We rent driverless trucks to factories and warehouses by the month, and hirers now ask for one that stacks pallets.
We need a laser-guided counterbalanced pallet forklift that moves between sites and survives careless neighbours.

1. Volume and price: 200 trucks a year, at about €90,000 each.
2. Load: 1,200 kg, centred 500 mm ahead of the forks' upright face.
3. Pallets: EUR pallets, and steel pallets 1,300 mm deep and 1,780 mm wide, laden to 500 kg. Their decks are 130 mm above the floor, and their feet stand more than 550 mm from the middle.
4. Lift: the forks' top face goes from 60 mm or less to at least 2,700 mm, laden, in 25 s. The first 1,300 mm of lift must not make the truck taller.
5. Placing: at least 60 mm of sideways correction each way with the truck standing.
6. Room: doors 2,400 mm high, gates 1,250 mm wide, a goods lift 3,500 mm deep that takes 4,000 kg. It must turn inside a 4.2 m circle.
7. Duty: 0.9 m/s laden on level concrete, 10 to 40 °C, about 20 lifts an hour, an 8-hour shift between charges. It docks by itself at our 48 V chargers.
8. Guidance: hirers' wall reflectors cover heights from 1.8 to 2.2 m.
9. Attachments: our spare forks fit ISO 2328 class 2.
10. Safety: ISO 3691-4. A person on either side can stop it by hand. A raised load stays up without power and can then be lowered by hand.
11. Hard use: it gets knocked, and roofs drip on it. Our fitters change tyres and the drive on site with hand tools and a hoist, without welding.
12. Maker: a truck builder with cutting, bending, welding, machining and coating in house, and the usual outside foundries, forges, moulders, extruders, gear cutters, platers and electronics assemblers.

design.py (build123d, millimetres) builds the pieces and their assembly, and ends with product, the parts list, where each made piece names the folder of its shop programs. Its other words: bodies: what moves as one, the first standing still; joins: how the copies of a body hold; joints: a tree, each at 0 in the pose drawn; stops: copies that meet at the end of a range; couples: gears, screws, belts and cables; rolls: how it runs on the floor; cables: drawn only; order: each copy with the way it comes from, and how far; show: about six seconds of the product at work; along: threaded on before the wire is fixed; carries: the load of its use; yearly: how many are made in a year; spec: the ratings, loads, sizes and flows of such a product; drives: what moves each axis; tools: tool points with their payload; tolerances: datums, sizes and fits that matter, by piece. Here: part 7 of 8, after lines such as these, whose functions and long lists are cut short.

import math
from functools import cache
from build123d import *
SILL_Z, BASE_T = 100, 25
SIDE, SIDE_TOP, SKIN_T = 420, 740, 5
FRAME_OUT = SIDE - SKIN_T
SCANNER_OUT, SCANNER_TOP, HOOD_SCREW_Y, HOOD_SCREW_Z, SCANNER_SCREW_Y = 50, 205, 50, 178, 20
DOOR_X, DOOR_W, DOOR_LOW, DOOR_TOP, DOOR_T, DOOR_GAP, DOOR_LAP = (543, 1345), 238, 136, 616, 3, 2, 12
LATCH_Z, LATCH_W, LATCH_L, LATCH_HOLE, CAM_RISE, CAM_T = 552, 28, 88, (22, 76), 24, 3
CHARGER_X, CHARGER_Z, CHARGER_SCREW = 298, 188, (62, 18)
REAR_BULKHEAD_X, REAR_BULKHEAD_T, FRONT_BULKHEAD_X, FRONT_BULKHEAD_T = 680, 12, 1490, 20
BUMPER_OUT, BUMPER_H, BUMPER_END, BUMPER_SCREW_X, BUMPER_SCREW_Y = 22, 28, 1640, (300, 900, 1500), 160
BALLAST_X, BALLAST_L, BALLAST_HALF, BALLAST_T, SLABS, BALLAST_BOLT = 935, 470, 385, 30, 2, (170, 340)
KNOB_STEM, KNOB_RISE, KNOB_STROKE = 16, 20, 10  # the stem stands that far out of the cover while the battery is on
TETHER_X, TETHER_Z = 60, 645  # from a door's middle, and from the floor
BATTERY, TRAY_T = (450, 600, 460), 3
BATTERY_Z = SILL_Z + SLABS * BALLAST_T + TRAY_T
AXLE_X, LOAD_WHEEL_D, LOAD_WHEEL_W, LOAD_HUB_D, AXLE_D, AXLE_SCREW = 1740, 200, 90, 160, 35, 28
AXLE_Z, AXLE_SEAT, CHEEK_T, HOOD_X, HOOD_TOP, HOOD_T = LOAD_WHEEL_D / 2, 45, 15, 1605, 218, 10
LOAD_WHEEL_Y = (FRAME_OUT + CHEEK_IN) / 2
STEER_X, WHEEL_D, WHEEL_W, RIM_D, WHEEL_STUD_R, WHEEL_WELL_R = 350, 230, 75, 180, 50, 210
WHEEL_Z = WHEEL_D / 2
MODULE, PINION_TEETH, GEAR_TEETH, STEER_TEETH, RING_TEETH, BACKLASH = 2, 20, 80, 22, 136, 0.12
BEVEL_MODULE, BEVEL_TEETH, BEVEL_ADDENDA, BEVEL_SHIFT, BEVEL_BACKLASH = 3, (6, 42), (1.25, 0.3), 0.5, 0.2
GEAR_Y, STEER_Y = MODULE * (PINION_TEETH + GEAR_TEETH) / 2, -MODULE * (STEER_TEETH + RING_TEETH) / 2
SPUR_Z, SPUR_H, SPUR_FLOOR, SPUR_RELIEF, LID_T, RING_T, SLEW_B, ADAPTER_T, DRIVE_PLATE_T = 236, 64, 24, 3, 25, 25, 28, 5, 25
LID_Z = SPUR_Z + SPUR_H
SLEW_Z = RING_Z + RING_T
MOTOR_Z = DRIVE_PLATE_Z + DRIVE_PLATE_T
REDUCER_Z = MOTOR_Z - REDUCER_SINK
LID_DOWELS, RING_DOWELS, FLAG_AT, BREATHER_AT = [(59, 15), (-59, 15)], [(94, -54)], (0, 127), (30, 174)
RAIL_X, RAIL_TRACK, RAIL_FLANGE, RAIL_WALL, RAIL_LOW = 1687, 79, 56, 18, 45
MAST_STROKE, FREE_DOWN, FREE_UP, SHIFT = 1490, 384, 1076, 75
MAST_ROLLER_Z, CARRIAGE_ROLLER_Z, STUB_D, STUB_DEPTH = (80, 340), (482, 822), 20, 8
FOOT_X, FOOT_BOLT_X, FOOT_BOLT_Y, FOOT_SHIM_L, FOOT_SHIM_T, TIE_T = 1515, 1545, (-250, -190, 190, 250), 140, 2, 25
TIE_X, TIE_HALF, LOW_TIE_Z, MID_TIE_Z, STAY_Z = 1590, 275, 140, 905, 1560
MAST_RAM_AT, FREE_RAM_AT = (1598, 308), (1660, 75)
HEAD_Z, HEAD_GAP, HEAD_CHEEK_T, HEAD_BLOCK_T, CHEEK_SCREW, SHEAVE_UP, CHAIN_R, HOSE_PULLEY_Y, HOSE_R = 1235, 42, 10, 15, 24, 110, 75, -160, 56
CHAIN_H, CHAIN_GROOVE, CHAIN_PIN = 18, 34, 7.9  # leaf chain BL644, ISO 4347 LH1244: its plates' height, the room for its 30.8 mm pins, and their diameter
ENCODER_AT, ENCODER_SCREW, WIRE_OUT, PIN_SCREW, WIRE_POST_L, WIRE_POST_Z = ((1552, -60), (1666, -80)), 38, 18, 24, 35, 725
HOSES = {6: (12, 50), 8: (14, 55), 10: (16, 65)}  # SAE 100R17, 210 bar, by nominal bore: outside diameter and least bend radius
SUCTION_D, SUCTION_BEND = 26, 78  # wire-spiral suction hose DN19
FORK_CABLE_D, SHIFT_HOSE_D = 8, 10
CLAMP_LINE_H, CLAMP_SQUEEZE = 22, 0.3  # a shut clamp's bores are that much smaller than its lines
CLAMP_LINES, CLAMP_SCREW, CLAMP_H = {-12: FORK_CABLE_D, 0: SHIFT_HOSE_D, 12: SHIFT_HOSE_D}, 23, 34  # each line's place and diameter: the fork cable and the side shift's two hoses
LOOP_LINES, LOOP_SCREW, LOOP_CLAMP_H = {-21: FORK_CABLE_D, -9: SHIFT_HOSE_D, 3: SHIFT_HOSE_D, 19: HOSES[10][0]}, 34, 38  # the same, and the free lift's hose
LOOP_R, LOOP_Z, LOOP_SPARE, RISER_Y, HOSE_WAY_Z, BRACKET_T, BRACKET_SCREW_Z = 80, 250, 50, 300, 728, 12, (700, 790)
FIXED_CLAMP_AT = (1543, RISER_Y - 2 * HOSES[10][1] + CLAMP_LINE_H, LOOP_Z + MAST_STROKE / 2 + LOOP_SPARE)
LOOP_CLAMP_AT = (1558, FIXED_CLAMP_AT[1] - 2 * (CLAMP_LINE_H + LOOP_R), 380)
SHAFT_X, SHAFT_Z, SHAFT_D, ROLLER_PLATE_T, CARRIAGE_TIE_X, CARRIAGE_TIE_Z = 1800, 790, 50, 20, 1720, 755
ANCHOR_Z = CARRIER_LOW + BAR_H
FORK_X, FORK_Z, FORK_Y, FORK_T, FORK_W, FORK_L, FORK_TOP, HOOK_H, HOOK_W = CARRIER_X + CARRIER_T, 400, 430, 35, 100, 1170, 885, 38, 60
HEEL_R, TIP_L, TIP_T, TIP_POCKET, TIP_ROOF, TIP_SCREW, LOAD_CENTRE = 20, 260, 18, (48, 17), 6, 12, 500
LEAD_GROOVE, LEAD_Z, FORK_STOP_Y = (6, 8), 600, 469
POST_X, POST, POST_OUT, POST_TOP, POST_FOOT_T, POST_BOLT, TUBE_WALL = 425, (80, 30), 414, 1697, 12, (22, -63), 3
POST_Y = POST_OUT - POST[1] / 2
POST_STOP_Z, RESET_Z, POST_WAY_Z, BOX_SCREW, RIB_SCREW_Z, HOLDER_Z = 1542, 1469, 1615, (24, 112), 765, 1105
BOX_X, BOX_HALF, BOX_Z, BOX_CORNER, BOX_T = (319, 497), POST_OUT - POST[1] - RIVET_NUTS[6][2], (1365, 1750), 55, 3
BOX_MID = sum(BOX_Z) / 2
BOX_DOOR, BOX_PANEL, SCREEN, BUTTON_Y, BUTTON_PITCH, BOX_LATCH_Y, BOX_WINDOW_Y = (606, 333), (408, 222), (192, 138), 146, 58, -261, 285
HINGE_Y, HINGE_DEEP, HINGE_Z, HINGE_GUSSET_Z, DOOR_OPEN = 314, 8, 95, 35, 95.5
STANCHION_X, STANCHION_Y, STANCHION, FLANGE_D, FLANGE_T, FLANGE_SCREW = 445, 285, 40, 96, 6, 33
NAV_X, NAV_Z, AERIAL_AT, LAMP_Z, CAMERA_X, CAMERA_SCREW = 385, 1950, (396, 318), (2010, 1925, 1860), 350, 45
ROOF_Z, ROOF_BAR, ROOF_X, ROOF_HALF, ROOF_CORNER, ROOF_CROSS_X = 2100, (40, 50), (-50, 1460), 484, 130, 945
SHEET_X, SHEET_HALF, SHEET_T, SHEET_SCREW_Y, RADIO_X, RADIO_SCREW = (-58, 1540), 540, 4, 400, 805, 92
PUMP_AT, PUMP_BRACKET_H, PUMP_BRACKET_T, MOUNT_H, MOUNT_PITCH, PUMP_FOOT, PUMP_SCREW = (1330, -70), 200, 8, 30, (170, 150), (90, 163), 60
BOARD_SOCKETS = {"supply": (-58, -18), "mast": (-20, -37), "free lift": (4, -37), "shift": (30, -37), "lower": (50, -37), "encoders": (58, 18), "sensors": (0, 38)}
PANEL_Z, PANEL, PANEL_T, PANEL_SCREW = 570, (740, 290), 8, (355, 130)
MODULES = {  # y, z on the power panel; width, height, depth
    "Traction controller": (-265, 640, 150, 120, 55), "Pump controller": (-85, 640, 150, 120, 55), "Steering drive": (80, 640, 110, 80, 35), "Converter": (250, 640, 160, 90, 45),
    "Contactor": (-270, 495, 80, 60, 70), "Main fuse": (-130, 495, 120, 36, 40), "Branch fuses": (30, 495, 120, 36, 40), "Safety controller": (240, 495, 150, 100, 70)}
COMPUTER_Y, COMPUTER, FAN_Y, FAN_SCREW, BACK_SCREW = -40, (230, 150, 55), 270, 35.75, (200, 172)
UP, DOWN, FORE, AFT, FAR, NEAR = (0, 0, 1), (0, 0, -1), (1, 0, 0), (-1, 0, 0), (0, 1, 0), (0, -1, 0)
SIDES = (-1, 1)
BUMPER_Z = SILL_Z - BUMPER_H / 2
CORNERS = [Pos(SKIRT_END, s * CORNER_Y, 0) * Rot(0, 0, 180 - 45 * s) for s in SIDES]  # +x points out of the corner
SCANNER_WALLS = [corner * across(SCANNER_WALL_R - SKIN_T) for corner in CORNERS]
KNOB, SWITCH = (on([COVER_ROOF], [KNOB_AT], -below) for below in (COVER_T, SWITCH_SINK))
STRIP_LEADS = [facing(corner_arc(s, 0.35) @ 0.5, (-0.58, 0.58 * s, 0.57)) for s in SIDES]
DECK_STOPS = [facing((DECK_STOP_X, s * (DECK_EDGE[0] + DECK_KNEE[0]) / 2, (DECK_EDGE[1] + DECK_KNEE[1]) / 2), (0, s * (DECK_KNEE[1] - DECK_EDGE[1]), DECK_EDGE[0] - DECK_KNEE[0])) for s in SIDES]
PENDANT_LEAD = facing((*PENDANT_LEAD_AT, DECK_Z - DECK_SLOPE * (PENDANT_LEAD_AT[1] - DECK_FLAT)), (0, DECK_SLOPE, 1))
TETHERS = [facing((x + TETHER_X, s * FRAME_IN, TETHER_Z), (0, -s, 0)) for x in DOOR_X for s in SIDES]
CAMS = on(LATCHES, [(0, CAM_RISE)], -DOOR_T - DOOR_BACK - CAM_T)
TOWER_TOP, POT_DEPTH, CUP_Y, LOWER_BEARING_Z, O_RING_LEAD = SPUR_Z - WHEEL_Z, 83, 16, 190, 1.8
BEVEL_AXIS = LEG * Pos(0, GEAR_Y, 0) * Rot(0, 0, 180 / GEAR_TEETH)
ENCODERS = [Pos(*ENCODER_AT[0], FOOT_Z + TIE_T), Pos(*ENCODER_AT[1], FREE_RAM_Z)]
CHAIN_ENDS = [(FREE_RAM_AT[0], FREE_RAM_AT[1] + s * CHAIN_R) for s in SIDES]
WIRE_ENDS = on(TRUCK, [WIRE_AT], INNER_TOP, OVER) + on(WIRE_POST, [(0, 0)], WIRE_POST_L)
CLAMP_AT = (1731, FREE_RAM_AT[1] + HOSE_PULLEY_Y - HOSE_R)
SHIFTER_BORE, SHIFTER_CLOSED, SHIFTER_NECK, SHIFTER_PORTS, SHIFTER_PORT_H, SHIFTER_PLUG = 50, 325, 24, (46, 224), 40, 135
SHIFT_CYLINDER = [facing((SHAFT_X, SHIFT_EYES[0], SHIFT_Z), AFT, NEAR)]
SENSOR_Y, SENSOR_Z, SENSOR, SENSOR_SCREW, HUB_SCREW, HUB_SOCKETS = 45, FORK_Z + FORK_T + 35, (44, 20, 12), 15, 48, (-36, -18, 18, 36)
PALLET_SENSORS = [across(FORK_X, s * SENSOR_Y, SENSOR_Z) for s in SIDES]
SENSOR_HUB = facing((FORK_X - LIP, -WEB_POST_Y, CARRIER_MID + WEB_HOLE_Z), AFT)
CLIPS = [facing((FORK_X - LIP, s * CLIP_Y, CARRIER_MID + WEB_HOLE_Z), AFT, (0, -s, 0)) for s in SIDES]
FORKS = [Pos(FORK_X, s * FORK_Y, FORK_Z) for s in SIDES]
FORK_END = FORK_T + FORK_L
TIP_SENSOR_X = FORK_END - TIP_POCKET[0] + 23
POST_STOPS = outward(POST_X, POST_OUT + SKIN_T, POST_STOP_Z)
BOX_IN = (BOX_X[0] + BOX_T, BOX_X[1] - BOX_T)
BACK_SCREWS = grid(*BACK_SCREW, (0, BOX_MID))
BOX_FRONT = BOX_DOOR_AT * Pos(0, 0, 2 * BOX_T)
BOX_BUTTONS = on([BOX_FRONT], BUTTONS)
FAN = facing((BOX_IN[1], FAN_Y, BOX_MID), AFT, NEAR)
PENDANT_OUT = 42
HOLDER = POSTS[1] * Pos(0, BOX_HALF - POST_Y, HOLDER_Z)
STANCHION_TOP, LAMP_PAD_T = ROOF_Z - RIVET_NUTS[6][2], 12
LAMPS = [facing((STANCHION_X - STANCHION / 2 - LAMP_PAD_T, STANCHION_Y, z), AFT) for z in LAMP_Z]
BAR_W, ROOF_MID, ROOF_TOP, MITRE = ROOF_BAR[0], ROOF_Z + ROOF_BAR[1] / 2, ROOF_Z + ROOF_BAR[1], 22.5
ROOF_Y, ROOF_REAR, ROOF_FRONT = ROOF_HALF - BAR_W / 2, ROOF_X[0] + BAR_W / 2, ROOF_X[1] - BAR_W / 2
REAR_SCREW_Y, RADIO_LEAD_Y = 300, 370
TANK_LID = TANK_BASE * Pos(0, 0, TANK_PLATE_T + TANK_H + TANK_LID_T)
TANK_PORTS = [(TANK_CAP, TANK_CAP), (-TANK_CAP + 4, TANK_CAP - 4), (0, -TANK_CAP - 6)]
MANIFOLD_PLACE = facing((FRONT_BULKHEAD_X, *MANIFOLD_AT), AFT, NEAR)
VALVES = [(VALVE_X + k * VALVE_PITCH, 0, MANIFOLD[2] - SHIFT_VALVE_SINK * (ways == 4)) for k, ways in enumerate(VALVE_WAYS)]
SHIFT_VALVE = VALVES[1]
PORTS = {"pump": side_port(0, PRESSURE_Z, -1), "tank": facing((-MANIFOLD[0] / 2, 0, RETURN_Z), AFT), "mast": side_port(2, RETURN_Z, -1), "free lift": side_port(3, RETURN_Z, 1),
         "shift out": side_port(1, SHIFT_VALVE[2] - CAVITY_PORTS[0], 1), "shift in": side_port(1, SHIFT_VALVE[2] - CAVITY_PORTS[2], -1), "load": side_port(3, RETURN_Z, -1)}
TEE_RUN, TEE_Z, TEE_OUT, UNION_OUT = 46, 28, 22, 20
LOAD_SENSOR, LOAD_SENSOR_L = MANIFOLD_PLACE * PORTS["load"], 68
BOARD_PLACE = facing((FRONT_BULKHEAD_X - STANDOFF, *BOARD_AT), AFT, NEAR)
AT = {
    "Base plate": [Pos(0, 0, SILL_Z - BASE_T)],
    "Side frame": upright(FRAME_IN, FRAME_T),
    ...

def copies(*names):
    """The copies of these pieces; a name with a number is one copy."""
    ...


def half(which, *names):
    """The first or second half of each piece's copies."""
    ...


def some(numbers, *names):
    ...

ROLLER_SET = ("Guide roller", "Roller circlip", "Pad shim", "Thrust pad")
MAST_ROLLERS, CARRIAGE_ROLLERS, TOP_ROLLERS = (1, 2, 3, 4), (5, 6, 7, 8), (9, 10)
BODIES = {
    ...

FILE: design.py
    "drive leg": copies("Slewing outer ring", "Slewing outer screw", "Ring gear", "Gearbox lid", "Lid screw", "Lid dowel", "Ring dowel", "Zero pin", "Breather", "Pinion seal", "Spur case",
        "Tower screw", "Bevel case", "Case cover", "Cup shim", "Cover O-ring", "Case screw", "Drain plug", "Wheel seal", "Wheel side cup", "Cover side cup", "Pinion bearing outer",
        "Pinion tail bearing outer", "Bevel bearing outer", "Cup spacer", "Pinion shim", "Crown shim", "Level plug"),
    "motor shaft": copies("Drive pinion", "Pinion key", "Coupling hub", "Coupling sleeve", "Coupling screw", "Pinion bearing inner", "Pinion tail bearing inner", "Traction motor rotor", "Brake disc"),
    "bevel shaft": copies("Bevel pinion", "Bevel bearing inner", "Bevel spacer", "Gear key", "Spur gear", "Gear nut"),
    "drive wheel": copies("Wheel shaft", "Crown wheel", "Flange key", "Crown key", "Wheel side cone", "Cover side cone", "Wheel flange", "Flange washer", "Flange screw", "Wheel stud", "Wheel nut",
        "Drive rim", "Drive tyre"),
    "inner mast": copies("Mast plunger", "Mast plunger stop", "Mast stop screw", "Inner rail", "Track bar", "Low tie", "Mid tie", "Tie web", "Web end", "Tie gusset", "Mast bridge", "Clamp lug", "Bridge screw",
        "Free ram base", "Free ram tube", "Free ram collar", "Free ram gland", "Free rod seal", "Free rod wiper", "Free ram screw", "Free burst valve") + some(MAST_ROLLERS, "Roller stub", *ROLLER_SET) + half(0,
        "Chain anchor", "Anchor nut", "Anchor lock nut", "Wire washer", "Wire screw") + half(1, "Height encoder", "Height encoder screw", "Loop clamp", "Loop clamp screw"),
    "ram head": copies("Free plunger", "Free ram piston", "Free stop screw", "Piston seal", "Piston screw seal", "Rear cheek", "Front cheek", "Head block", "Chain guard", "Head screw", "Sheave pin",
        "Cheek screw", "Keeper screw", "Pulley nut", "Pulley screw", "Pulley washer"),
    "carriage": copies("Roller plate", "Anchor plate", "Carriage tie", "Pad bar", "Shift shaft", "Shaft washer", "Shaft screw", "Shift barrel", "Eye shim", "Wire post", "Slide pad", "Pad washer", "Pad screw",
        "Hose clamp", "Clamp screw") + some(CARRIAGE_ROLLERS, "Roller stub", *ROLLER_SET) + half(0, "Eye pin", "Eye circlip") + half(1, "Chain anchor", "Anchor nut", "Anchor lock nut", "Wire washer", "Wire screw"),
    "chain wheel": copies("Chain wheel", "Chain wheel bush"),
    "hose pulley": copies("Hose pulley"),
    "fork carrier": copies("Shift rod", "Fork bar", "Carrier end", "Carrier plate", "Shift lug", "Shift bush", "Rod lug", "Pallet sensor", "Pallet sensor screw", "Sensor guard", "Sensor hub", "Sensor hub screw",
        "Cable clip", "Clip screw", "Fork blade", "Carrier hook", "Carrier hook screw", "Fork lock screw", "Fork stop screw", "Tip sensor", "Tip sensor screw", "Pallet", "Cartons") + half(1, "Eye pin", "Eye circlip"),
    "disconnect": copies("Disconnect stem", "Disconnect knob"),
    "box latch": copies("Box handle", "Box cam", "Box cam washer", "Box cam screw"),
    "box door": copies("Box door", "Box panel", "Hinge neck", "Box latch", "Screen case", "Screen glass", "Selector", "Blue button", "Amber button", "Red button", "Green button", "Button nut"),
}


def joined(how, *pairs):
    """Pairs the copies of two pieces in their order; the shorter list is spread evenly over the longer."""
    lists = [(copies(a), copies(b)) for a, b in pairs]
    return [[a[k * len(a) // n], b[k * len(b) // n], how] for a, b in lists for n in [max(len(a), len(b))] for k in range(n)]


def each(first, *others):
    return [(other, first) for other in others]


ROLLER_SEATS = copies("Roller stub", "Top stub")
JOINS = joined(
    "weld",
    *each("Base plate", "Side frame", "Near skin", "Far skin", "Rear bulkhead", "Front bulkhead", "Drive wall", "Wheel cheek", "Skirt", "Scanner wall"), ("Scanner guard", "Scanner wall"),
    *each("Side frame", "Rear bulkhead", "Front bulkhead", "Post shelf", "Wheel hood"), ("Drive wall", "Rear bulkhead"), ("Wheel hood", "Wheel cheek"),
    *each("Near skin", "Side frame-1", "Skirt", "Lifting eye-1"), *each("Far skin", "Side frame-2", "Skirt", "Lifting eye-2"),
    *each("Deck rib", "Deck bridge", "Cover tab"), ("Door hook", "Door"), ("Hook keeper", "Skirt"),
    *each("Outer rail", "Mast foot", "Mast band", "Trunnion lug", "Ram stay", "Rail head"), ("Rail head", "Mast band"), ("Trunnion", "Trunnion lug"),
    *each("Mast ram tube", "Mast ram base", "Mast ram collar"), *each("Free ram tube", "Free ram base", "Free ram collar"),
    *each("Inner rail", "Track bar", "Low tie", "Mid tie", "Tie gusset", "Mast bridge"), ("Tie gusset", "Mid tie"), ("Tie web-1", "Low tie"), ("Tie web-2", "Mid tie"), ("Web end", "Tie web"), *[(end, f"Inner rail-{k % 2 + 1}") for k, end in enumerate(copies("Web end"))], ("Clamp lug", "Tie web-1"),
    *[(f"Roller stub-{k + 1}", f"{'Inner rail' if k < 4 else 'Roller plate'}-{k % 2 + 1}") for k in range(8)],
    *each("Head block", "Rear cheek", "Front cheek"), *each("Chain guard", "Rear cheek", "Front cheek"),
    *each("Roller plate", "Anchor plate", "Carriage tie-1", "Carriage tie-2", "Pad bar"), ("Carriage tie-2", "Anchor plate"),
    *each("Carrier plate", "Fork bar", "Carrier end", "Sensor guard"), ("Shift lug", "Fork bar-1"), ("Rod lug", "Fork bar-2"),
    *each("Post", "Post foot", "Post cap", "Post plate"), *each("Box face", "Box shell", "Box floor"), ("Box rib", "Box shell"), ("Hinge neck", "Box door"), ("Hinge leaf", "Box face"), ("Hinge gusset", "Box face"), ("Hinge gusset", "Box shell"), ("Lamp pad", "Far stanchion"),
    *[(tab, "Box floor" if z < BOX_MID else "Box shell") for tab, (y, z) in zip(copies("Box tab"), BACK_SCREWS)],
    *[(flange, ("Near stanchion", "Far stanchion", "Laser pedestal")[k % 3]) for k, flange in enumerate(copies("Stanchion flange"))],
    *each("Near roof bar", "Corner roof bar-1", "Bearer bar", "Cross bar", "Guard plate", "Guard gusset-1"), *each("Far roof bar", "Corner roof bar-2", "Bearer bar", "Cross bar", "Guard plate", "Guard gusset-2"),
    *each("Rear roof bar", "Corner roof bar", "Short spine"), *each("Bearer bar", "Short spine", "Long spine-1"), ("Long spine", "Cross bar-1"), ("Long spine-2", "Cross bar-2"), ("Guard gusset", "Guard plate"),
    *each("Tank tube", "Tank floor", "Tank lid"),
) + joined(
    "press",
    ("Load bearing outer", "Load hub"), ("Eye pin-1", "Anchor plate"), ("Eye pin-2", "Rod lug"),
    *each("Gearbox lid", "Lid dowel", "Ring dowel", "Pinion seal"), ("Zero pin", "Ring gear"), *each("Bevel case", "Wheel seal", "Wheel side cup"), ("Cover side cup", "Case cover"),
    *each("Drive pinion", "Pinion bearing inner", "Pinion tail bearing inner"), ("Bevel bearing inner", "Bevel pinion"), *each("Wheel shaft", "Wheel side cone", "Cover side cone", "Crown wheel", "Wheel flange"),
    *each("Mast ram gland", "Mast rod wiper"), *each("Free ram gland", "Free rod wiper"), *zip(copies("Thrust pad"), ROLLER_SEATS), ("Chain wheel bush", "Chain wheel"), ("Shift bush", "Shift lug"),
    ("Scanner lead bush", "Scanner wall"), ("Hose way bush", "Front bulkhead"), ("Stanchion bush", "Box shell"), ("Radio lead bush", "Bearer bar"),
) + joined(
    "snap", ("Deck handle", "Deck lid"), ("Door latch", "Door"), *each("Box door", "Box latch", "Screen case"), *zip(copies("Roller circlip"), ROLLER_SEATS), ("Eye circlip", "Eye pin"),
    ("Mast rod seal", "Mast ram gland"), ("Free rod seal", "Free ram gland"),
) + joined(
    "linked", ("Shift barrel", "Eye pin-1"), ("Shift rod", "Eye pin-2"),  # each eye is free on its pin, and the two pins keep the cylinder in line
) + joined(
    "crimp", ("Post rivet nut", "Post"), ("Bearer rivet nut", "Bearer bar"), *[(nut, ("Rear roof bar", "Bearer bar", "Cross bar-1", "Cross bar-2", "Far roof bar")[k // 2]) for k, nut in enumerate(copies("Roof rivet nut"))],
) + joined(
    "glue", ("Door seal", "Door"), ("Screen glass", "Screen case"), ("Spot lamp lens", "Spot lamp"), ("Line lamp lens", "Line lamp"), *each("Rear cover", "Near light strip", "Far light strip", "Cover hook"),
    ("Load tyre", "Load hub"), ("Drive tyre", "Drive rim"),
) + joined(
    "rests", ("Pendant head", "Pendant holder"), ("Pallet", "Fork blade"), ("Cartons", "Pallet"),
)


def joint(name, kind, on_, moves, at, axis, span=None):
    return {"name": name, "type": kind, "on": on_, "moves": moves, "at": list(at), "axis": list(axis)} | ({"range": list(span)} if span else {})


JOINTS = [
    joint("steer", "hinge", "frame", "drive leg", (STEER_X, 0, SLEW_Z + SLEW_B / 2), UP, (-180, 180)),
    joint("steering pinion", "hinge", "frame", "steering pinion", (STEER_X, STEER_Y, REDUCER_Z), UP),
    joint("traction", "hinge", "drive leg", "drive wheel", (STEER_X, GEAR_Y - 20, WHEEL_Z), FAR),
    joint("bevel shaft", "hinge", "drive leg", "bevel shaft", (STEER_X, GEAR_Y, LOWER_BEARING_Z + 20), UP),
    joint("motor shaft", "hinge", "drive leg", "motor shaft", (STEER_X, 0, LID_Z), UP),
    *[joint(f"{side} load wheel", "hinge", "frame", f"{side} load wheel", (AXLE_X, s * LOAD_WHEEL_Y, AXLE_Z), FAR) for side, s in zip(("near", "far"), SIDES)],
    joint("mast", "slide", "frame", "inner mast", (RAIL_X, 0, MAST_ROLLER_Z[1]), UP, (0, MAST_STROKE)),
    joint("free lift", "slide", "inner mast", "carriage", (RAIL_X, 0, CARRIAGE_ROLLER_Z[1]), UP, (-FREE_DOWN, FREE_UP)),
    joint("free ram", "slide", "inner mast", "ram head", (*FREE_RAM_AT, HEAD_Z), UP, (-FREE_DOWN / 2, FREE_UP / 2)),
    joint("chain wheel", "hinge", "ram head", "chain wheel", (*FREE_RAM_AT, HEAD_Z + SHEAVE_UP), FORE),
    joint("hose pulley", "hinge", "ram head", "hose pulley", (FREE_RAM_AT[0], FREE_RAM_AT[1] + HOSE_PULLEY_Y, HEAD_Z + SHEAVE_UP - 8), FORE),
    joint("side shift", "slide", "carriage", "fork carrier", (SHAFT_X, 0, SHAFT_Z), FAR, (-SHIFT, SHIFT)),
    joint("disconnect", "slide", "frame", "disconnect", SWITCH[0].position, SWITCH[0].z_axis.direction, (-KNOB_STROKE, 0)) | {"holds_by": ["Disconnect stem-1", "Disconnect switch-1"]},
    joint("box door", "hinge", "frame", "box door", (BOX_X[0] + HINGE_DEEP, HINGE_Y, BOX_MID), DOWN, (0, DOOR_OPEN)) | {"after": {"box latch": 180}, "holds_by": ["Box cam-1", "Box face-1"]},
    joint("box latch", "hinge", "box door", "box latch", (BOX_X[0], BOX_LATCH_Y, BOX_MID + CAM_RISE), AFT) | {"holds_by": ["Box handle-1", "Box latch-1"]},  # the handle folds flat and locks
]
STEER_RATIO, SPUR_RATIO, BEVEL_RATIO = RING_TEETH / STEER_TEETH, GEAR_TEETH / PINION_TEETH, BEVEL_TEETH[1] / BEVEL_TEETH[0]


# Order of assembly

def put(names, way=None, travel=200, **more):
    return {"put": copies(*([names] if isinstance(names, str) else names))} | ({"from": [round(v, 4) for v in way], "travel": travel} if way else {}) | more


def axial(names, travel=80, sense=1):
    """Each copy comes along its own z; those that come the same way go in together."""
    ways = {}
    for copy in copies(*([names] if isinstance(names, str) else names)):
        name, number = copy.rsplit("-", 1)
        ways.setdefault(tuple(round(sense * v, 4) + 0 for v in AT[name][int(number) - 1].z_axis.direction), []).append(copy)
    return [put(together, way, travel) for way, together in ways.items()]


def flat(*steps):
    return [step for item in steps for step in (item if isinstance(item, list) else [item])]


def aside(name, way, travel, *steps, **more):
    """A sub-assembly: built on the bench, then brought in."""
    return [{"group": name, "steps": flat(*steps)}, put("@" + name, way, travel, **more)]


def bearing(name, k, way, travel=60):
    return put([f"{name} inner-{k}", f"{name} outer-{k}"], way, travel)


def rollers(numbers):
    return flat(axial([ROLLER_SEATS[k - 1] for k in numbers], 50), *[axial(some(numbers, name), 50) for name in ROLLER_SET])


def ram(name, k, travel, foot, sealing=()):
    n = lambda piece: f"{name} {piece}-{k}"
    return flat(aside(
        n("ram").lower(), UP, travel, put(n("ram base")), put(n("ram tube"), UP), put(n("ram collar"), UP), *sealing,
        aside(n("plunger").lower(), UP, travel, put(n("plunger")), *[put(piece, DOWN) for piece in foot], put(n("stop screw"), DOWN)),
        aside(n("gland").lower(), UP, 500, put(n("ram gland")), put(n("rod seal"), UP, 40), put(n("rod wiper"), UP, 40))), put(n("ram screw"), DOWN, 60), axial(n("burst valve"), 30))


TWINS = [(1, NEAR, FAR), (2, FAR, NEAR)]  # number, the way out of the truck, the way in
CHASSIS = flat(
    put("Base plate"), *[put(name, UP, 800) for name in ("Rear bulkhead", "Front bulkhead", "Drive wall", "Side frame", "Post shelf", "Scanner wall", "Skirt")], put("Wheel hood", UP), put("Hook keeper", UP),
    *[put(f"Scanner guard-{k}", tuple(SCANNER_WALLS[k - 1].z_axis.direction), 120) for k in (1, 2)],
    put("Near skin", NEAR), put("Far skin", FAR), *[put([f"Wheel cheek-{k}", f"Lifting eye-{k}"], out) for k, out, _ in TWINS],
    *[flat(aside(f"load wheel {k}", FORE, 300, put(f"Load hub-{k}"), put(f"Load tyre-{k}", out), bearing("Load bearing", 2 * k - 1, inward), put(f"Axle tube-{k}", out), bearing("Load bearing", 2 * k, out)),
           put(f"Load axle-{k}", out), put(f"Axle spacer-{k}", inward)) for k, out, inward in TWINS], axial(["Axle screw", "Axle washer"]), axial("Axle end screw"), axial(["Scanner lead bush", "Hose way bush"], 40),
    *[aside(f"door {k + 1}", None, 0, put(f"Door-{k + 1}"), put(f"Door hook-{k + 1}", (0, -s, 0)), put(f"Door seal-{k + 1}", (0, -s, 0)),
            turn={"at": [x, s * FRAME_OUT, DOOR_LOW + DOOR_LAP], "axis": [-s, 0, 0], "angle": 4}, path=[[0, 0, 14], [0, s * 80, 0]]) for k, (x, s) in enumerate((x, s) for x in DOOR_X for s in SIDES)],
    axial(["Door latch", "Door handle"]), axial("Latch cam", 30, -1), axial("Cam washer", 30), axial(["Cam screw", "Tether screw"], 30), axial("Charging plate"), axial("Charging plate screw"),
    *[put(f"Bumper-{k}", (-0.7071, 0.7071 * out[1], 0)) for k, out, _ in TWINS], axial("Bumper screw"),
    *[aside(f"scanner {k}", tuple(SCANNER_WALLS[k - 1].z_axis.direction), 200, put(f"Scanner hood-{k}"), put(some([k], "Scanner body", "Scanner window", "Scanner display"), tuple(SCANNER_WALLS[k - 1].z_axis.direction)),
            put(half(k - 1, "Scanner screw"), UP, 40), axial(half(k - 1, "Hood cheek screw"), 30)) for k in (1, 2)], axial("Hood screw", 150))

DRIVE_UNIT = flat(aside(
    "drive unit", UP, 900, put("Bevel case"), put("Crown shim", FAR), put("Wheel side cup", FAR), put("Wheel seal", NEAR),
    aside("wheel shaft", FAR, 250, put("Wheel shaft"), put("Wheel side cone", NEAR), put("Crown key", AFT), put("Crown wheel", FAR), put("Cover side cone", FAR)),
    aside("case cover", FAR, 80, put("Case cover"), put("Cup shim", NEAR), put("Cover side cup", NEAR), put("Cover O-ring", NEAR)), axial(["Case screw", "Drain plug"]),
    put("Pinion shim-1", UP),
    aside("bevel shaft", UP, 200, put("Bevel pinion"), bearing("Bevel bearing", 1, UP, 150), put(["Bevel spacer", "Cup spacer"], UP), bearing("Bevel bearing", 2, UP, 150), put("Gear key", tuple(BEVEL_AXIS.x_axis.direction))),
    put("Pinion shim-2", UP), put("Spur case", UP), axial(["Tower screw", "Level plug"]), put("Spur gear", UP), put("Gear nut", UP),
    # Both bearings are pressed onto the pinion on the bench, by their inner rings; the outer rings slide into case and lid.
    aside("drive pinion", UP, 120, put("Drive pinion"), bearing("Pinion tail bearing", 1, DOWN), bearing("Pinion bearing", 1, UP)),
    put("Gearbox lid", UP), axial(["Lid dowel", "Lid screw", "Ring dowel", "Breather"]), put("Pinion seal", UP),
    put("Pinion key", FORE, 30), put("Coupling hub-1", UP, 60), axial("Coupling screw-1", 20), put("Coupling sleeve", UP, 60), put("Ring gear", UP), axial("Zero pin"), put(["Slewing inner ring", "Slewing outer ring"], UP), axial("Slewing outer screw"),
    put("Slewing adapter", UP), put("Drive plate", UP), axial("Slewing inner screw"),
    put("Flange key", AFT, 40), aside("wheel flange", NEAR, 100, put("Wheel flange"), put("Wheel stud", NEAR)), put("Flange washer", NEAR), axial("Flange screw"),
    aside("drive wheel", NEAR, 150, put("Drive rim"), put("Drive tyre", NEAR)), axial("Wheel nut"),
    aside("traction motor", UP, 200, put(["Traction motor frame", "Traction motor shield", "Traction motor rotor"]), put("Coupling hub-2", DOWN, 60), axial("Coupling screw-2", 20)),
    axial("Motor screw", 250), put(["Brake body", "Brake disc"], UP), axial("Brake screw"), put("Motor encoder", UP), axial("Encoder screw"),
    aside("steering motor", UP, 400, put(["Steering reducer", "Steering servo", "Steering shaft"]), put("Steering pinion", DOWN), axial("Pinion washer", 30), axial("Pinion screw", 30)), axial("Reducer screw", 250),
    put("Zero switch", UP), put("Zero switch nut", UP)), axial("Drive bolt"))

POWER = flat(
    put(["Tail weight", "Side weight"], UP, 800), axial("Weight bolt", 60),
    aside("power panel", UP, 450, put("Power panel"), put(list(MODULES), AFT), axial("Module screw")), axial("Panel screw"),
    put("Pump bracket", UP, 800), axial("Bracket screw", 800), put("Rubber mount", UP), put("Pump plate", UP), put("Mount nut", UP),
    aside("manifold", AFT, 150, put("Manifold"), axial(["Gallery plug", "Hose union", "Mast tee", "Load sensor"]),
          *[aside(f"valve {k}", AFT, 80, put(valve), put(f"Valve O-ring-{k}", FORE, 60)) for k, valve in enumerate(copies("Lowering valve", "Shift valve", "Lift valve"), 1)]),
    put("Manifold screw", path=[[-200, 0, 0], [0, 60, 0], [0, 0, 400]]),
    axial("Board standoff", 30), put("Valve board", AFT, 50), axial("Board screw"),
    put("Pump motor", UP, 650), axial("Pump screw", 280),
    aside("tank", UP, 800, put("Tank floor"), put("Tank tube", UP), put("Tank lid", UP), put(["Filler cap", "Return filter", "Suction pipe"], UP, 400)), axial("Tank screw"),
    *[put(slab, UP, 800) for slab in copies("Counterweight slab")], put("Battery tray", UP, 700), put(["Battery", "Battery plug"], UP, 700), axial("Counterweight bolt", 650))

MAST = flat(put("Foot shim", FORE, 100), aside(
    "mast", UP, 900, put("Mast foot"), put("Outer rail", FORE), put("Rail head", UP), put("Mast band", AFT, 350), *[flat(put(f"Trunnion lug-{k}", out), put(f"Trunnion-{k}", out)) for k, out, _ in TWINS], put("Ram stay", AFT, 100),
    axial("Sling plug"), *[ram("Mast", k, 1900, [f"Mast plunger stop-{k}"], [put(f"Gland O-ring-{k}", UP, 30), put(f"Bleed plug-{k}", AFT, 30)]) for k in (1, 2)], put("Height encoder-1", UP), axial(half(0, "Height encoder screw")),
    aside(
        "inner mast", UP, 2000, put("Inner rail"), *[put(f"Track bar-{k}", out) for k, out, _ in TWINS], put(["Low tie", "Mid tie"], AFT), put(["Tie gusset", "Tie web"], AFT), put(["Web end", "Clamp lug"], AFT), put("Mast bridge", UP), rollers(MAST_ROLLERS), put("Height encoder-2", UP), axial(half(1, "Height encoder screw")),
        put("Loop clamp-2", FAR), axial(half(1, "Loop clamp screw")),
        ram("Free", 1, 1900, ["Free ram piston", "Piston seal", "Piston screw seal"]), aside("ram head", UP, 300, put("Head block"), put("Rear cheek", AFT), axial("Cheek screw"), put("Front cheek", FORE), put("Chain guard", UP)), axial("Head screw", 250),
        aside("chain wheel", NEAR, 170, put("Chain wheel"), put("Chain wheel bush", FORE)), put("Sheave pin", AFT), axial("Keeper screw"), put("Hose pulley", AFT), put("Pulley washer", AFT), axial("Pulley screw"), axial("Pulley nut", 20),
        aside("chain anchor 1", UP, 100, put("Chain anchor-1"), put("Anchor lock nut-1", DOWN)), put("Anchor nut-1", DOWN, 60),
        aside(
            "carriage", DOWN, 900, put("Anchor plate"), *[put(f"Roller plate-{k}", out) for k, out, _ in TWINS], put("Carriage tie", AFT), put("Pad bar", FORE), rollers(CARRIAGE_ROLLERS),
            put("Slide pad", FORE), axial("Pad washer"), axial("Pad screw"), aside("chain anchor 2", UP, 100, put("Chain anchor-2"), put("Anchor lock nut-2", DOWN)), put("Anchor nut-2", DOWN, 60),
            put("Hose clamp", UP, 100), axial("Clamp screw"), put("Eye pin-1", DOWN, 80)),
        axial("Wire post", 30), axial("Wire washer", 30), axial("Wire screw", 30)), axial("Bridge screw"),
    *[aside(f"top roller {k}", UP, 120, put(ROLLER_SEATS[k - 1]), *[axial(f"{name}-{k}", 50) for name in ROLLER_SET]) for k in TOP_ROLLERS], axial("Top stub bolt")),
    put("Trunnion cap", UP), axial("Cap bolt"), *[put(name, path=[[0, 0, 900], [-200, 0, 0]]) for name in ("Foot washer", "Foot bolt")],
    aside("hose bracket", UP, 300, put("Hose bracket"), put("Loop clamp-1", NEAR), axial(half(0, "Loop clamp screw"))), axial("Hose bracket screw"),
    put("Eye shim", UP, 40), aside(
        "fork carrier", None, 0, put("Carrier plate"), put("Fork bar", AFT), put(["Carrier end", "Rod lug", "Shift lug"], AFT), put("Sensor guard", FORE), axial("Shift bush"),
        axial(["Pallet sensor", "Sensor hub"]), axial(["Pallet sensor screw", "Sensor hub screw"]), axial("Cable clip"), axial("Clip screw"), put("Eye pin-2", DOWN, 90),
        put(["Shift barrel", "Shift rod"], path=[[0, 0, 35], [-200, 0, 0]]), axial("Eye circlip-2", 20), path=[[0, 0, 35], [250, 0, 0]]),
    axial("Eye circlip-1", 20), put("Shift shaft", NEAR, 800), axial("Shaft washer"), axial("Shaft screw"), put("Carrier hook", DOWN, 60), axial("Carrier hook screw", 60),
    *[aside(f"fork {k}", out, 200, put(f"Fork blade-{k}"), put(f"Tip sensor-{k}", DOWN), axial(half(k - 1, "Tip sensor screw"))) for k, out, _ in TWINS], axial(["Fork lock screw", "Fork stop screw"]))

TOP = flat(
    *[aside(f"post {k}", UP, 200, put(f"Post foot-{k}"), put(f"Post-{k}", UP), put(f"Post cap-{k}", UP), put(f"Post plate-{k}", out), axial(half(k - 1, "Post rivet nut")),
            put(f"Reset button-{k}", out), aside(f"line lamp {k}", UP, 200, put([f"Line lamp-{k}", f"Line lamp lens-{k}"]), put(f"Lamp nut-{k}", DOWN, 40))) for k, out, inward in TWINS], axial("Post bolt"),
    aside("deck bridge", UP, 200, put("Deck rib"), put("Deck bridge", UP), put("Cover tab", AFT)), *[put(f"Rib screw-{k}", path=[[0, 40 * inward[1], 0], [150, 0, 0]]) for k, _, inward in TWINS],
    aside(
        "control box", AFT, 250, put("Box face"), put("Box shell", FORE), put("Box floor", FORE), put("Hinge gusset", FORE), put("Box rib", FORE), put("Box tab", FORE),
        put("Box door", AFT), put(["Hinge leaf", "Hinge neck"], FORE), put("Box panel", AFT), put(["Box latch", "Box handle"], AFT), put("Box cam", FORE), axial("Box cam washer", 200), axial("Box cam screw", 200),
        put(["Screen case", "Screen glass"], AFT), put(["Selector", "Blue button", "Amber button", "Red button", "Green button"], AFT), axial("Button nut", 200), axial("Stanchion bush", 30), put("Camera", DOWN), axial("Camera screw", 30), put("Aerial", UP), put("Aerial nut", path=[[0, 0, -90], [200, 0, 0]])),
    *[flat(put(half(k - 1, "Box screw"), path=[[0, 30 * inward[1], 0], [200, 0, 0]]), put(f"Stop collar-{k}", out), put(f"Stop button-{k}", out), put(f"Stop nut-{k}", path=[[0, 80 * inward[1], 0], [200, 0, 0]]))
      for k, out, inward in TWINS],
    put("Pendant holder", NEAR), axial("Holder screw"), put(["Pendant head", "Pendant grip"], path=[[0, 0, 60], [0, -200, 0]]),
    *[aside(tube.lower(), UP, 100, put(f"Stanchion flange-{k + 1}"), put(tube, UP), put(f"Stanchion flange-{k + 4}", UP), *[put("Lamp pad", AFT)] * (k == 1)) for k, tube in enumerate(("Near stanchion", "Far stanchion", "Laser pedestal"))],
    put(copies("Stanchion screw")[:6], path=[[0, 0, 40], [200, 0, 0]]), put("Stanchion nut", path=[[0, 0, -90], [200, 0, 0]]),
    aside("box back", FORE, 200, put("Box back"), put(["Navigation computer", "Fan"], AFT), axial(["Computer screw", "Fan screw"]), axial(["Computer nut", "Fan nut"])), axial("Back screw"),
    put(["Laser base", "Laser head"], UP), axial("Laser screw", 40), *[aside(lamp[0].lower(), AFT, 200, put(lamp), put(f"Lamp nut-{k + 3}", FORE, 40)) for k, lamp in enumerate((["Spot lamp", "Spot lamp lens"], ["Beacon"], ["Horn"]))],
    aside(
        "guard", UP, 400, put(["Bearer bar", "Cross bar"]), put(["Short spine", "Long spine"], UP), put("Near roof bar", NEAR), put("Far roof bar", FAR), put("Rear roof bar", AFT), put("Corner roof bar", UP),
        put("Guard plate", DOWN), put("Guard gusset", DOWN), axial(["Roof rivet nut", "Bearer rivet nut"]), put(["Radio", "Radio lead bush"], DOWN), axial("Radio screw")),
    axial(copies("Stanchion screw")[6:], 40), put("Guard bolt", path=[[-80, 0, 0], [0, 0, -400]]), put("Roof sheet", UP), axial("Roof washer"), axial("Roof screw"))

COVERS = flat(
    aside("disconnect switch", AFT, 250, put("Switch bracket"), axial(["Disconnect switch", "Disconnect stem"], 60, -1), axial("Disconnect nut")), axial("Switch bracket screw"),
    aside("rear cover", None, 0, put("Rear cover"), put("Cover hook", FORE), put(["Near light strip", "Far light strip"], UP),
          path=[[0, 0, KNOB_RISE + 10], [-400, 0, 0]]), axial("Cover washer"), axial("Cover screw"), axial("Disconnect knob"),
    aside("deck lid", UP, 150, put("Deck lid"), put("Deck handle", UP), axial("Pendant socket"), axial("Socket nut"), *[axial([f"{name}-3", f"{name}-4"]) for name in ("Stop collar", "Stop button", "Stop nut")]), axial("Deck screw"),
    put("Pallet", UP), put("Cartons", UP))


# Cables, hoses and the lift chain

LANE_X, SENSOR_LANE_X, LOOP_RISE, FREE_HOSE_OUT = 1440, 1390, 100, 125


def cable(d, *way, finish="black rubber", bend=None):
    """A way of corners, each on the body named last; a corner is rounded to its fourth number, to bend, or to 3.5 diameters."""
    corners, body = [], "frame"
    for item in way:
        if isinstance(item, str):
            body = item
        else:
            corners.append((body, Vector(*item[:3]), item[3] if len(item) > 3 else bend or 3.5 * d))
    legs = [(b[1] - a[1]).normalized() for a, b in zip(corners, corners[1:])]
    through = []
    for (body, spot, r), a, b in zip(corners, legs[:1] + legs, legs + legs[-1:]):
        back = r * math.tan(math.radians(a.get_angle(b)) / 2)
        for at, heading in ((spot - a * back, a), (spot + b * back, b)):
            if not through or (at - Vector(through[-1][1])).length > 1:
                through.append([body, [round(v, 1) + 0 for v in at], [round(v, 3) + 0 for v in heading]])
    return {"d": d, "finish": finish, "through": through}


def hose(bore, *way):
    d, bend = HOSES[bore]
    return cable(d, *way, bend=bend)


def terminal(name, k, x):
    """One of a module's four terminals on the power panel, and the corner in line with it at x."""
    y, z, w, h, depth = MODULES[name]
    at = (y + (k - 1.5) * (w - 32) / 4, z + 12 - h / 2)
    return [(REAR_BULKHEAD_X - PANEL_T - depth, *at), (x, *at)]


def link(d, first, i, second, k, x, finish="black rubber"):
    return cable(d, *terminal(first, i, x), *terminal(second, k, x)[::-1], finish=finish)


def spot(place, *at):
    return tuple((place * Pos(*at)).position)

def computer(k, x):
    at = (COMPUTER_Y + (k - 1.5) * (COMPUTER[0] - 32) / 4, BOX_MID + 12 - COMPUTER[1] / 2)
    return [(BOX_IN[1] - COMPUTER[2], *at), (x, *at)]


def socket(name, x):
    """A socket on the valve board, and the corner in line with it at x."""
    at = spot(BOARD_PLACE, *BOARD_SOCKETS[name], 10)
    return [at, (x, *at[1:])]


def into_the_post(s, x):
    """From under the deck, through the side frame's notch and the post's foot."""
    return [(x, s * 300, 660), (x, s * 400, 708)]


def up_the_post(s, x):
    return [*into_the_post(s, x), (x, s * 400, POST_WAY_Z - 70), (POST_X, s * 400, POST_WAY_Z - 30), (POST_X, s * 400, POST_WAY_Z, 16), (POST_X, s * 335, POST_WAY_Z)]


def to_the_door(k, end):
    """From the computer round the hinge side, with slack for the door's swing."""
    return [*computer(3, 415), (400, 235, BOX_MID - 30 + 8 * k), "box door", (345, 250, BOX_MID - 30 + 8 * k), (375, 200, BOX_MID - 30 + 8 * k), *end]


def from_the_radio(beside, z):
    """Into the bearer bar and down the far stanchion to that height in the control box, so far beside the middle of the way."""
    x, under = STANCHION_X + beside, ROOF_Z - 30 + beside
    return [(RADIO_X - 80, ROOF_Y, under), (560, ROOF_Y, under), (x, RADIO_LEAD_Y, under - 10), (x, RADIO_LEAD_Y, ROOF_MID), (x, STANCHION_Y + 4, ROOF_MID), (x, STANCHION_Y + 4, z)]


def to_the_mast(k, lane=LANE_X):
    """Through the front bulkhead, up and over into the fixed clamp, round the hanging loop and up through the inner mast's clamp. Between the clamps it is as long at every height."""
    line = list(LOOP_LINES)[k]
    fixed, moving = (FIXED_CLAMP_AT[0] + line, FIXED_CLAMP_AT[1] - CLAMP_LINE_H), (LOOP_CLAMP_AT[0] + line, LOOP_CLAMP_AT[1] + CLAMP_LINE_H)
    z, turn = HOSE_WAY_Z - line, (RISER_Y - fixed[1]) / 2
    top = FIXED_CLAMP_AT[2] + 20 + turn
    return [(lane, RISER_Y, z), (fixed[0], RISER_Y, z, HOSES[10][1] + line - max(LOOP_LINES)), (fixed[0], RISER_Y, top, turn), (*fixed, top, turn), (*fixed, LOOP_Z - LOOP_R, LOOP_R), (*moving, LOOP_Z - LOOP_R, LOOP_R),
            "inner mast", (*moving, LOOP_CLAMP_AT[2]), (*moving, LOOP_CLAMP_AT[2] + LOOP_RISE)]


def union(name, out):
    """The end of a port's union, and the corner that far out in line with it."""
    return [spot(MANIFOLD_PLACE * PORTS[name], 0, 0, UNION_OUT + more) for more in (0, out)]


def along_the_bulkhead(k, y, x=LANE_X):
    """Where a line joins its lane to the far side."""
    return (x, y, HOSE_WAY_Z - list(LOOP_LINES)[k])


def past_the_clamp(k, x):
    """In line with a hole of the carriage's clamp."""
    return (x, CLAMP_AT[1] + list(CLAMP_LINES)[k], ANCHOR_Z + TIE_T + CLAMP_LINE_H)


def over_the_pulley(k, lane=LANE_X):
    """From the loop through the mid tie, over the hose pulley and into the carriage's clamp."""
    x, top = FREE_RAM_AT[0] + HEAD_GAP / 2 - 20 + 11 * (k - 1), HEAD_Z + SHEAVE_UP - 8 + HOSE_R
    return [*to_the_mast(k, lane), (1602, -44 + 12 * k, 800 - 60 * k), (1602, -44 + 12 * k, 992 - 12 * k), (x, CLAMP_AT[1] + 2 * HOSE_R, 1072 - 12 * k),
            "ram head", (x, CLAMP_AT[1] + 2 * HOSE_R, top, HOSE_R), (x, CLAMP_AT[1], top, HOSE_R), "carriage", (x, CLAMP_AT[1], 680), past_the_clamp(k, 1678), (*past_the_clamp(k, CLAMP_AT[0] + 13), 1)]


FREE_UNION = union("free lift", 0)[0]
RED, TERMINAL_X, TERMINAL_Z = "red rubber", BALLAST_X - 150, BATTERY_Z + BATTERY[2] + 20
CHAIN_TOP = HEAD_Z + SHEAVE_UP + CHAIN_R

# 48 V, 160 A: battery and its plug, main fuse, disconnect switch, contactor (25 mm2); from there the traction controller (motor 110 A peak, brake 24 V 1.3 A, encoder), the pump controller
#   (motor 110 A peak) and, through a 30 A fuse, the steering drive (servo 25 A peak, absolute encoder). The charging plate has its own pair to the battery, whose BMS keeps it dead until docked.
# 24 V, 15 A: the converter, behind the disconnect switch and a 15 A fuse but ahead of the contactor. It feeds the safety controller and the navigation computer.
# Safety controller: inputs from four stop buttons, two bumpers, two scanners, the reset buttons, the steering's zero switch, the load sensor and the pendant's enabling switch; outputs to the contactor's coil,
#   the three drives' safe torque off and the valve board's 24 V, so that a stop cuts the drives, drops the brake and shuts every valve; it also lights the status strips.
#   It reads speed and direction from the traction encoder and the angle from the steering drive's safe position output, and switches the scanners' fields by them.
#   The truck travels scanners first, at up to 1 m/s, and braking then loads the drive wheel. Forks first, only to pick and drop, it is held to 0.3 m/s (ISO 3691-4) and stops laden in 70 mm.
#   The scanners sit inside the sill and leave a wedge beside each flank unseen; the contact edge guards it, and turns are held to 0.3 m/s likewise.
# Navigation computer: CAN, by way of the safety controller's terminals, to the drives, battery, valve board, height encoders and the shift cylinder's sensor; it feeds and reads laser, camera, screen, buttons, radio, fan, lamps and horn.
# Valve board: five valve outputs of 0.9 A, and the inputs of the pallet and fork-tip sensors.
# Fork cable, 4 x 2 x 0.34 mm2: 24 V, the four sensors' signals, and CAN for its branches to the free lift's encoder and to the shift cylinder's sensor, whose plug ends the bus with 120 ohms.
# Each line is one jacketed cable with all its cores, and a module's plugs are drawn as four terminals
CABLES = [
    cable(CHAIN_H, "inner mast", (*CHAIN_ENDS[1], MID_TIE_Z + TIE_T + 56), "ram head", (*CHAIN_ENDS[1], CHAIN_TOP, CHAIN_R), (*CHAIN_ENDS[0], CHAIN_TOP, CHAIN_R), "carriage", (*CHAIN_ENDS[0], ANCHOR_Z + TIE_T + 56),
          finish="blackened steel"),  # leaf chain BL644 (LH1244), 71 pitches with an inner link at each end, certified to break at 89 kN or more; drawn round at its plates' height
    # power
    cable(10, (TERMINAL_X, -200, TERMINAL_Z), (TERMINAL_X, -200, 750), (560, -165, 750), *terminal("Main fuse", 0, 560)[::-1], finish=RED),
    cable(10, *terminal("Main fuse", 3, 520), (500, -235, 560), (225, -250, 600), spot(SWITCH[0], 0, -18, -150), spot(SWITCH[0], 0, -18, -89), finish=RED),
    cable(10, spot(SWITCH[0], 0, 18, -89), spot(SWITCH[0], 0, 18, -256), (260, -260, 470), *terminal("Contactor", 3, 520)[::-1], finish=RED),
    link(10, "Contactor", 0, "Traction controller", 0, 550, RED), link(10, "Contactor", 1, "Pump controller", 0, 535, RED),
    link(6, "Contactor", 1, "Branch fuses", 0, 572, RED), link(6, "Branch fuses", 1, "Steering drive", 0, 585, RED), link(4, "Contactor", 3, "Branch fuses", 2, 586, RED), link(4, "Branch fuses", 3, "Converter", 0, 545, RED),
    cable(10, (TERMINAL_X, -150, TERMINAL_Z), (TERMINAL_X, -150, 750), (575, -110, 750), *terminal("Pump controller", 1, 575)[::-1]),
    link(10, "Pump controller", 1, "Traction controller", 1, 572), link(6, "Pump controller", 1, "Steering drive", 1, 590), link(4, "Steering drive", 1, "Converter", 1, 600),
    *[cable(10, (CHARGER_X + s * 20, -SIDE + 22, CHARGER_Z), (CHARGER_X + s * 20, -300 + s * 12, CHARGER_Z), (330 + s * 20, -300 + s * 12, 440), (590 + s * 8, -200, 440), (600 + s * 8, y - 20, 430), (575, y, 755), (TERMINAL_X, y, 755),
            (TERMINAL_X, y, TERMINAL_Z), finish=finish) for s, y, finish in ((-1, 100, RED), (1, 150, "black rubber"))],
    cable(14, *terminal("Traction controller", 3, 545), (520, 0, 612), (STEER_X + 105, 0, 612), finish="orange rubber"),
    cable(14, *terminal("Pump controller", 3, 560), (560, -60, 755), (1180, -70, 755), (1180, -70, 563), (PUMP_AT[0] - 98, PUMP_AT[1], 563), finish="orange rubber"),
    cable(8, *terminal("Steering drive", 2, 500), (480, STEER_Y, 575), (440, STEER_Y, REDUCER_Z + 190), (STEER_X + 44, STEER_Y, REDUCER_Z + 190), finish="orange rubber"),
    # drive unit's signals
    cable(6, *terminal("Steering drive", 3, 510), (490, STEER_Y, 650), (430, STEER_Y, REDUCER_Z + 219), (STEER_X + 44, STEER_Y, REDUCER_Z + 219)),
    cable(5, *terminal("Traction controller", 2, 530), (470, -30, 670), (STEER_X + 64, 0, 670)),
    cable(6, *terminal("Traction controller", 2, 590), (520, -200, 725), (440, 90, 725), (STEER_X, 90, 700), (STEER_X, 42, 700)),
    cable(4, (STEER_X + FLAG_AT[0], FLAG_AT[1], MOTOR_Z + 44), (STEER_X + FLAG_AT[0], FLAG_AT[1], 480), *terminal("Safety controller", 0, 540)[::-1]),
    # safety circuit
    link(5, "Converter", 2, "Safety controller", 2, 570), link(5, "Safety controller", 0, "Contactor", 2, 562), link(5, "Safety controller", 1, "Traction controller", 2, 512),
    cable(5, (STEER_X, 42, 700), (STEER_X, 70, 700), (470, 170, 600), *terminal("Safety controller", 1, 500)[::-1]),  # the traction encoder's second channel
    link(5, "Safety controller", 0, "Steering drive", 2, 525),  # the steering angle
    link(5, "Safety controller", 1, "Pump controller", 2, 555), link(5, "Safety controller", 1, "Steering drive", 3, 580),
    *[cable(6, spot(corner, 143, 0, HOOD_SCREW_Z), spot(corner, 95, 0, HOOD_SCREW_Z), spot(corner, 70, 0, 440), (215, s * 290, 500), *([(540, -215, 440)] if s < 0 else []), *terminal("Safety controller", 3, 540)[::-1])
      for s, corner in zip(SIDES, CORNERS)],
    *[cable(4, spot(corner, 224, 78, BUMPER_Z + BUMPER_H / 2), spot(corner, 224, 78, SILL_Z + 16), spot(corner, 60, 78, SILL_Z + 16), spot(corner, 80, 30, 430), (230, s * 280, 510), *([(530, -210, 425)] if s < 0 else []),
            *terminal("Safety controller", 2, 530)[::-1]) for s, corner in zip(SIDES, CORNERS)],
    *[cable(5, spot(stop, 0, 0, -44), spot(stop, 0, 0, -70), (1230, s * 330, 745), (1200, s * 345, 480), (1100, s * 345, 480), (1080, s * 330, 745), (800, s * 240, 765), (555, s * 240, 765),
            *terminal("Safety controller", 2, 555)[::-1]) for s, stop in zip(SIDES, DECK_STOPS)],  # each with a bight, so that the deck lid is lifted and then unplugged
    *[cable(3, spot(way, 0, 0, 0), spot(way, 0, 0, -40), (300, s * 290, 620), *([(520, -215, 455)] if s < 0 else []), *terminal("Safety controller", 3, 520)[::-1]) for s, way in zip(SIDES, STRIP_LEADS)],
    cable(5, (TERMINAL_X, 220, TERMINAL_Z - 2), (TERMINAL_X, 220, 742), (580, 220, 742), *terminal("Safety controller", 1, 580)[::-1]),  # the battery's CAN lead
    cable(5, spot(LOAD_SENSOR, 0, 0, LOAD_SENSOR_L), spot(LOAD_SENSOR, 0, 0, LOAD_SENSOR_L + 40), (1200, -330, 317), (1200, -222, 772), (545, -222, 772), *terminal("Safety controller", 2, 545)[::-1]),
    cable(9, spot(HOLDER, 46, -PENDANT_OUT, 60), spot(HOLDER, 80, -PENDANT_OUT, 60), (500, 336, 1030, 300), spot(PENDANT_LEAD, 0, 0, 62), spot(PENDANT_LEAD, 0, 0, 40)),
    cable(6, spot(PENDANT_LEAD, 0, 0, -40), spot(PENDANT_LEAD, 0, 0, -90), (590, 345, 450), (520, 345, 450), (520, 320, 640), (560, 290, 640), *terminal("Safety controller", 3, 560)[::-1]),  # with a bight likewise
    # up the posts and in the control box
    cable(5, *terminal("Converter", 3, 500), (480, -60, 720), *up_the_post(-1, POST_X + 18), (400, -250, 1560), *computer(0, 400)[::-1]),
    cable(5, *terminal("Safety controller", 3, 490), *up_the_post(1, POST_X + 18), (395, 200, 1560), *computer(3, 395)[::-1]),
    *[cable(4, *terminal("Safety controller", 3, 485), *([(475, -60, 728)] if s < 0 else []), *up_the_post(s, POST_X - 18), spot(stop, 0, 0, -84), spot(stop, 0, 0, -44)) for s, stop in zip(SIDES, POST_STOPS)],
    *[cable(3, (POST_X, s * POST_Y, POST_TOP - 4), (POST_X, s * POST_Y, POST_WAY_Z + 10), (POST_X, s * 330, POST_WAY_Z + 10), *computer(k, 412)[::-1]) for s, k in zip(SIDES, (0, 3))],
    *[cable(3, *terminal("Safety controller", 3, 480), *([(470, -60, 734)] if s < 0 else []), *into_the_post(s, POST_X + 10), (POST_X + 10, s * 400, RESET_Z - 80), (POST_X, s * 390, RESET_Z - 30),
            (POST_X, s * 390, RESET_Z, 6), (POST_X, s * (POST_OUT + SKIN_T - 22), RESET_Z)) for s in SIDES],
    *[cable(3, *to_the_door(k, [spot(button, 0, 0, -66), spot(button, 0, 0, -47)])) for k, button in enumerate(BOX_BUTTONS)],
    cable(5, *to_the_door(6, [spot(BOX_FRONT, 0, 20, -70), spot(BOX_FRONT, 0, 20, -36)])),
    cable(5, (CAMERA_X, 0, BOX_Z[0]), (CAMERA_X, 0, 1430), *computer(2, 395)[::-1]),
    cable(3, spot(FAN, 40, 0, 12), spot(FAN, 80, 0, 12), *computer(3, 420)[::-1]),
    cable(6, (NAV_X, 0, NAV_Z), (NAV_X, 0, 1680), *computer(2, NAV_X)[::-1]),
    *[cable(3, spot(lamp, 0, 0, -LAMP_PAD_T), (STANCHION_X + 5 - 4 * k, STANCHION_Y - 6, z, 10), (STANCHION_X + 5 - 4 * k, STANCHION_Y - 6, 1700), *computer(3, 400)[::-1]) for k, (lamp, z) in enumerate(zip(LAMPS, LAMP_Z))],
    cable(4, *from_the_radio(-2, 1690), *computer(2, 410)[::-1]),
    cable(3, *from_the_radio(2, 1700), (*AERIAL_AT, 1700), (*AERIAL_AT, BOX_Z[1] - 8), bend=15),  # RG316 coax from the radio's aerial socket to the rod aerial on top of the box
    # valve board
    cable(7, *terminal("Safety controller", 0, 560), (560, 190, 770), (1400, 190, 770), *socket("supply", 1400)[::-1]),
    *[cable(4, *socket(name, 1425), (1385, -130, 625 + 8 * k), spot(MANIFOLD_PLACE, x, 110, z + 36), spot(MANIFOLD_PLACE, x, 34, z + 36)) for k, ((x, _, z), name) in enumerate(zip(VALVES, ("lower", "shift", "mast", "free lift")))],
    cable(4, *[spot(MANIFOLD_PLACE, SHIFT_VALVE[0], y, SHIFT_VALVE[2] + z) for y, z in ((34, 36), (60, 36), (60, 84), (34, 84))]),  # on to the second coil
    cable(5, *socket("encoders", 1440), (1450, 262, 175), (1519, 262, 175), (1519, 200, 150), (1519, 10, 150), (1519, -10, 235), (ENCODER_AT[0][0] - 10, ENCODER_AT[0][1], 235), spot(ENCODERS[0], -10, 0, 72)),
    cable(FORK_CABLE_D, *socket("sensors", SENSOR_LANE_X), along_the_bulkhead(0, 220, SENSOR_LANE_X), *over_the_pulley(0, SENSOR_LANE_X), past_the_clamp(0, 1774), (1774, -168, 625), (1760, -168, 700), (1760, 45, 700), (1816, 45, 655),
          "fork carrier", spot(SENSOR_HUB, 0, 0, 69), spot(SENSOR_HUB, 0, 0, 37)),  # its last loop rolls as the carrier shifts
    cable(4, "inner mast", spot(ENCODERS[1], -10, 0, 72), spot(ENCODERS[1], -10, 0, 290), (1590, -75, 470), (1569, -16, 640)),
    cable(4, "carriage", *[spot(SHIFT_CYLINDER[0], SHIFTER_PLUG, up, 0) for up in (45, 65)], (1815, -130, 616), (1778, -168, 625)),
    *[cable(3, "fork carrier", spot(SENSOR_HUB, 0, y, 30), spot(SENSOR_HUB, 0, y, 52), spot(sensor, 0, 110, -30), spot(sensor, 0, 62, -30), spot(sensor, 0, 62, 6), spot(sensor, 0, 14, 6))
      for sensor, y in zip(PALLET_SENSORS, HUB_SOCKETS[:1:-1])],
    *[cable(3, "fork carrier", spot(SENSOR_HUB, 0, y, 30), spot(SENSOR_HUB, 0, y, 52), (1868, s * 150, 720), spot(clip, 20, 0, 6)[:2] + (720,), spot(clip, 20, 0, 6)[:2] + (625,), (1868, s * 310, 560), (1868, s * FORK_Y, LEAD_Z),
            *[spot(fork, x, 0, z) for x, z in ((5.5, LEAD_Z - FORK_Z), (5.5, 5.5), (FORK_END - TIP_L, 5.5), (FORK_END - TIP_POCKET[0] - 10, FORK_T - TIP_ROOF - 8), (TIP_SENSOR_X - 20, FORK_T - TIP_ROOF - 8))])
      for s, y, clip, fork in zip(SIDES, HUB_SOCKETS, CLIPS, FORKS)],  # with a bight that lets the fork slide to the innermost notch
    cable(1, spot(ENCODERS[0], WIRE_OUT, 0, 72), "inner mast", spot(WIRE_ENDS[0], 0, 0, 5), finish="stainless steel"),  # draw wires
    cable(1, "inner mast", spot(ENCODERS[1], WIRE_OUT, 0, 72), "carriage", spot(WIRE_ENDS[1], 0, 6, 1), finish="stainless steel"),
    *[cable(1.5, spot(cam, 0, 0, -5), spot(cam, 0, 0, -14), (screw.position.X - TETHER_X / 2, spot(screw, 0, 0, 16)[1], LATCH_Z - 20), spot(screw, 0, 0, 14), spot(screw, 0, 0, 3), finish="stainless steel")
      for cam, screw in zip(CAMS, TETHERS)],  # the doors' tethers, each with an eye and a snap hook
    # hydraulic hoses: suction, pressure, return, the mast's rams, free lift, side shift
    # The free lift's 3 m of DN10 carry 15 l/min at 3.5 m/s and lose 3 bar with VG32 oil at 20 C. Empty forks give 14 bar, of which hose and return take 5 at 20 l/min.
    cable(SUCTION_D, spot(TANK_LID, *TANK_PORTS[2], 30), spot(TANK_LID, *TANK_PORTS[2], 114), (1190, 30, 570), (PUMP_AT[0], 140, 243), (PUMP_AT[0], PUMP_AT[1] + 56, 243), bend=SUCTION_BEND),
    hose(8, (PUMP_AT[0], PUMP_AT[1] - 56, 243), (PUMP_AT[0], -275, 243), (1450, -275, 243), *union("pump", 40)[::-1]),
    hose(10, *union("tank", 225), (1410, 294, 610), spot(TANK_LID, *TANK_PORTS[1], 154), spot(TANK_LID, *TANK_PORTS[1], 80)),
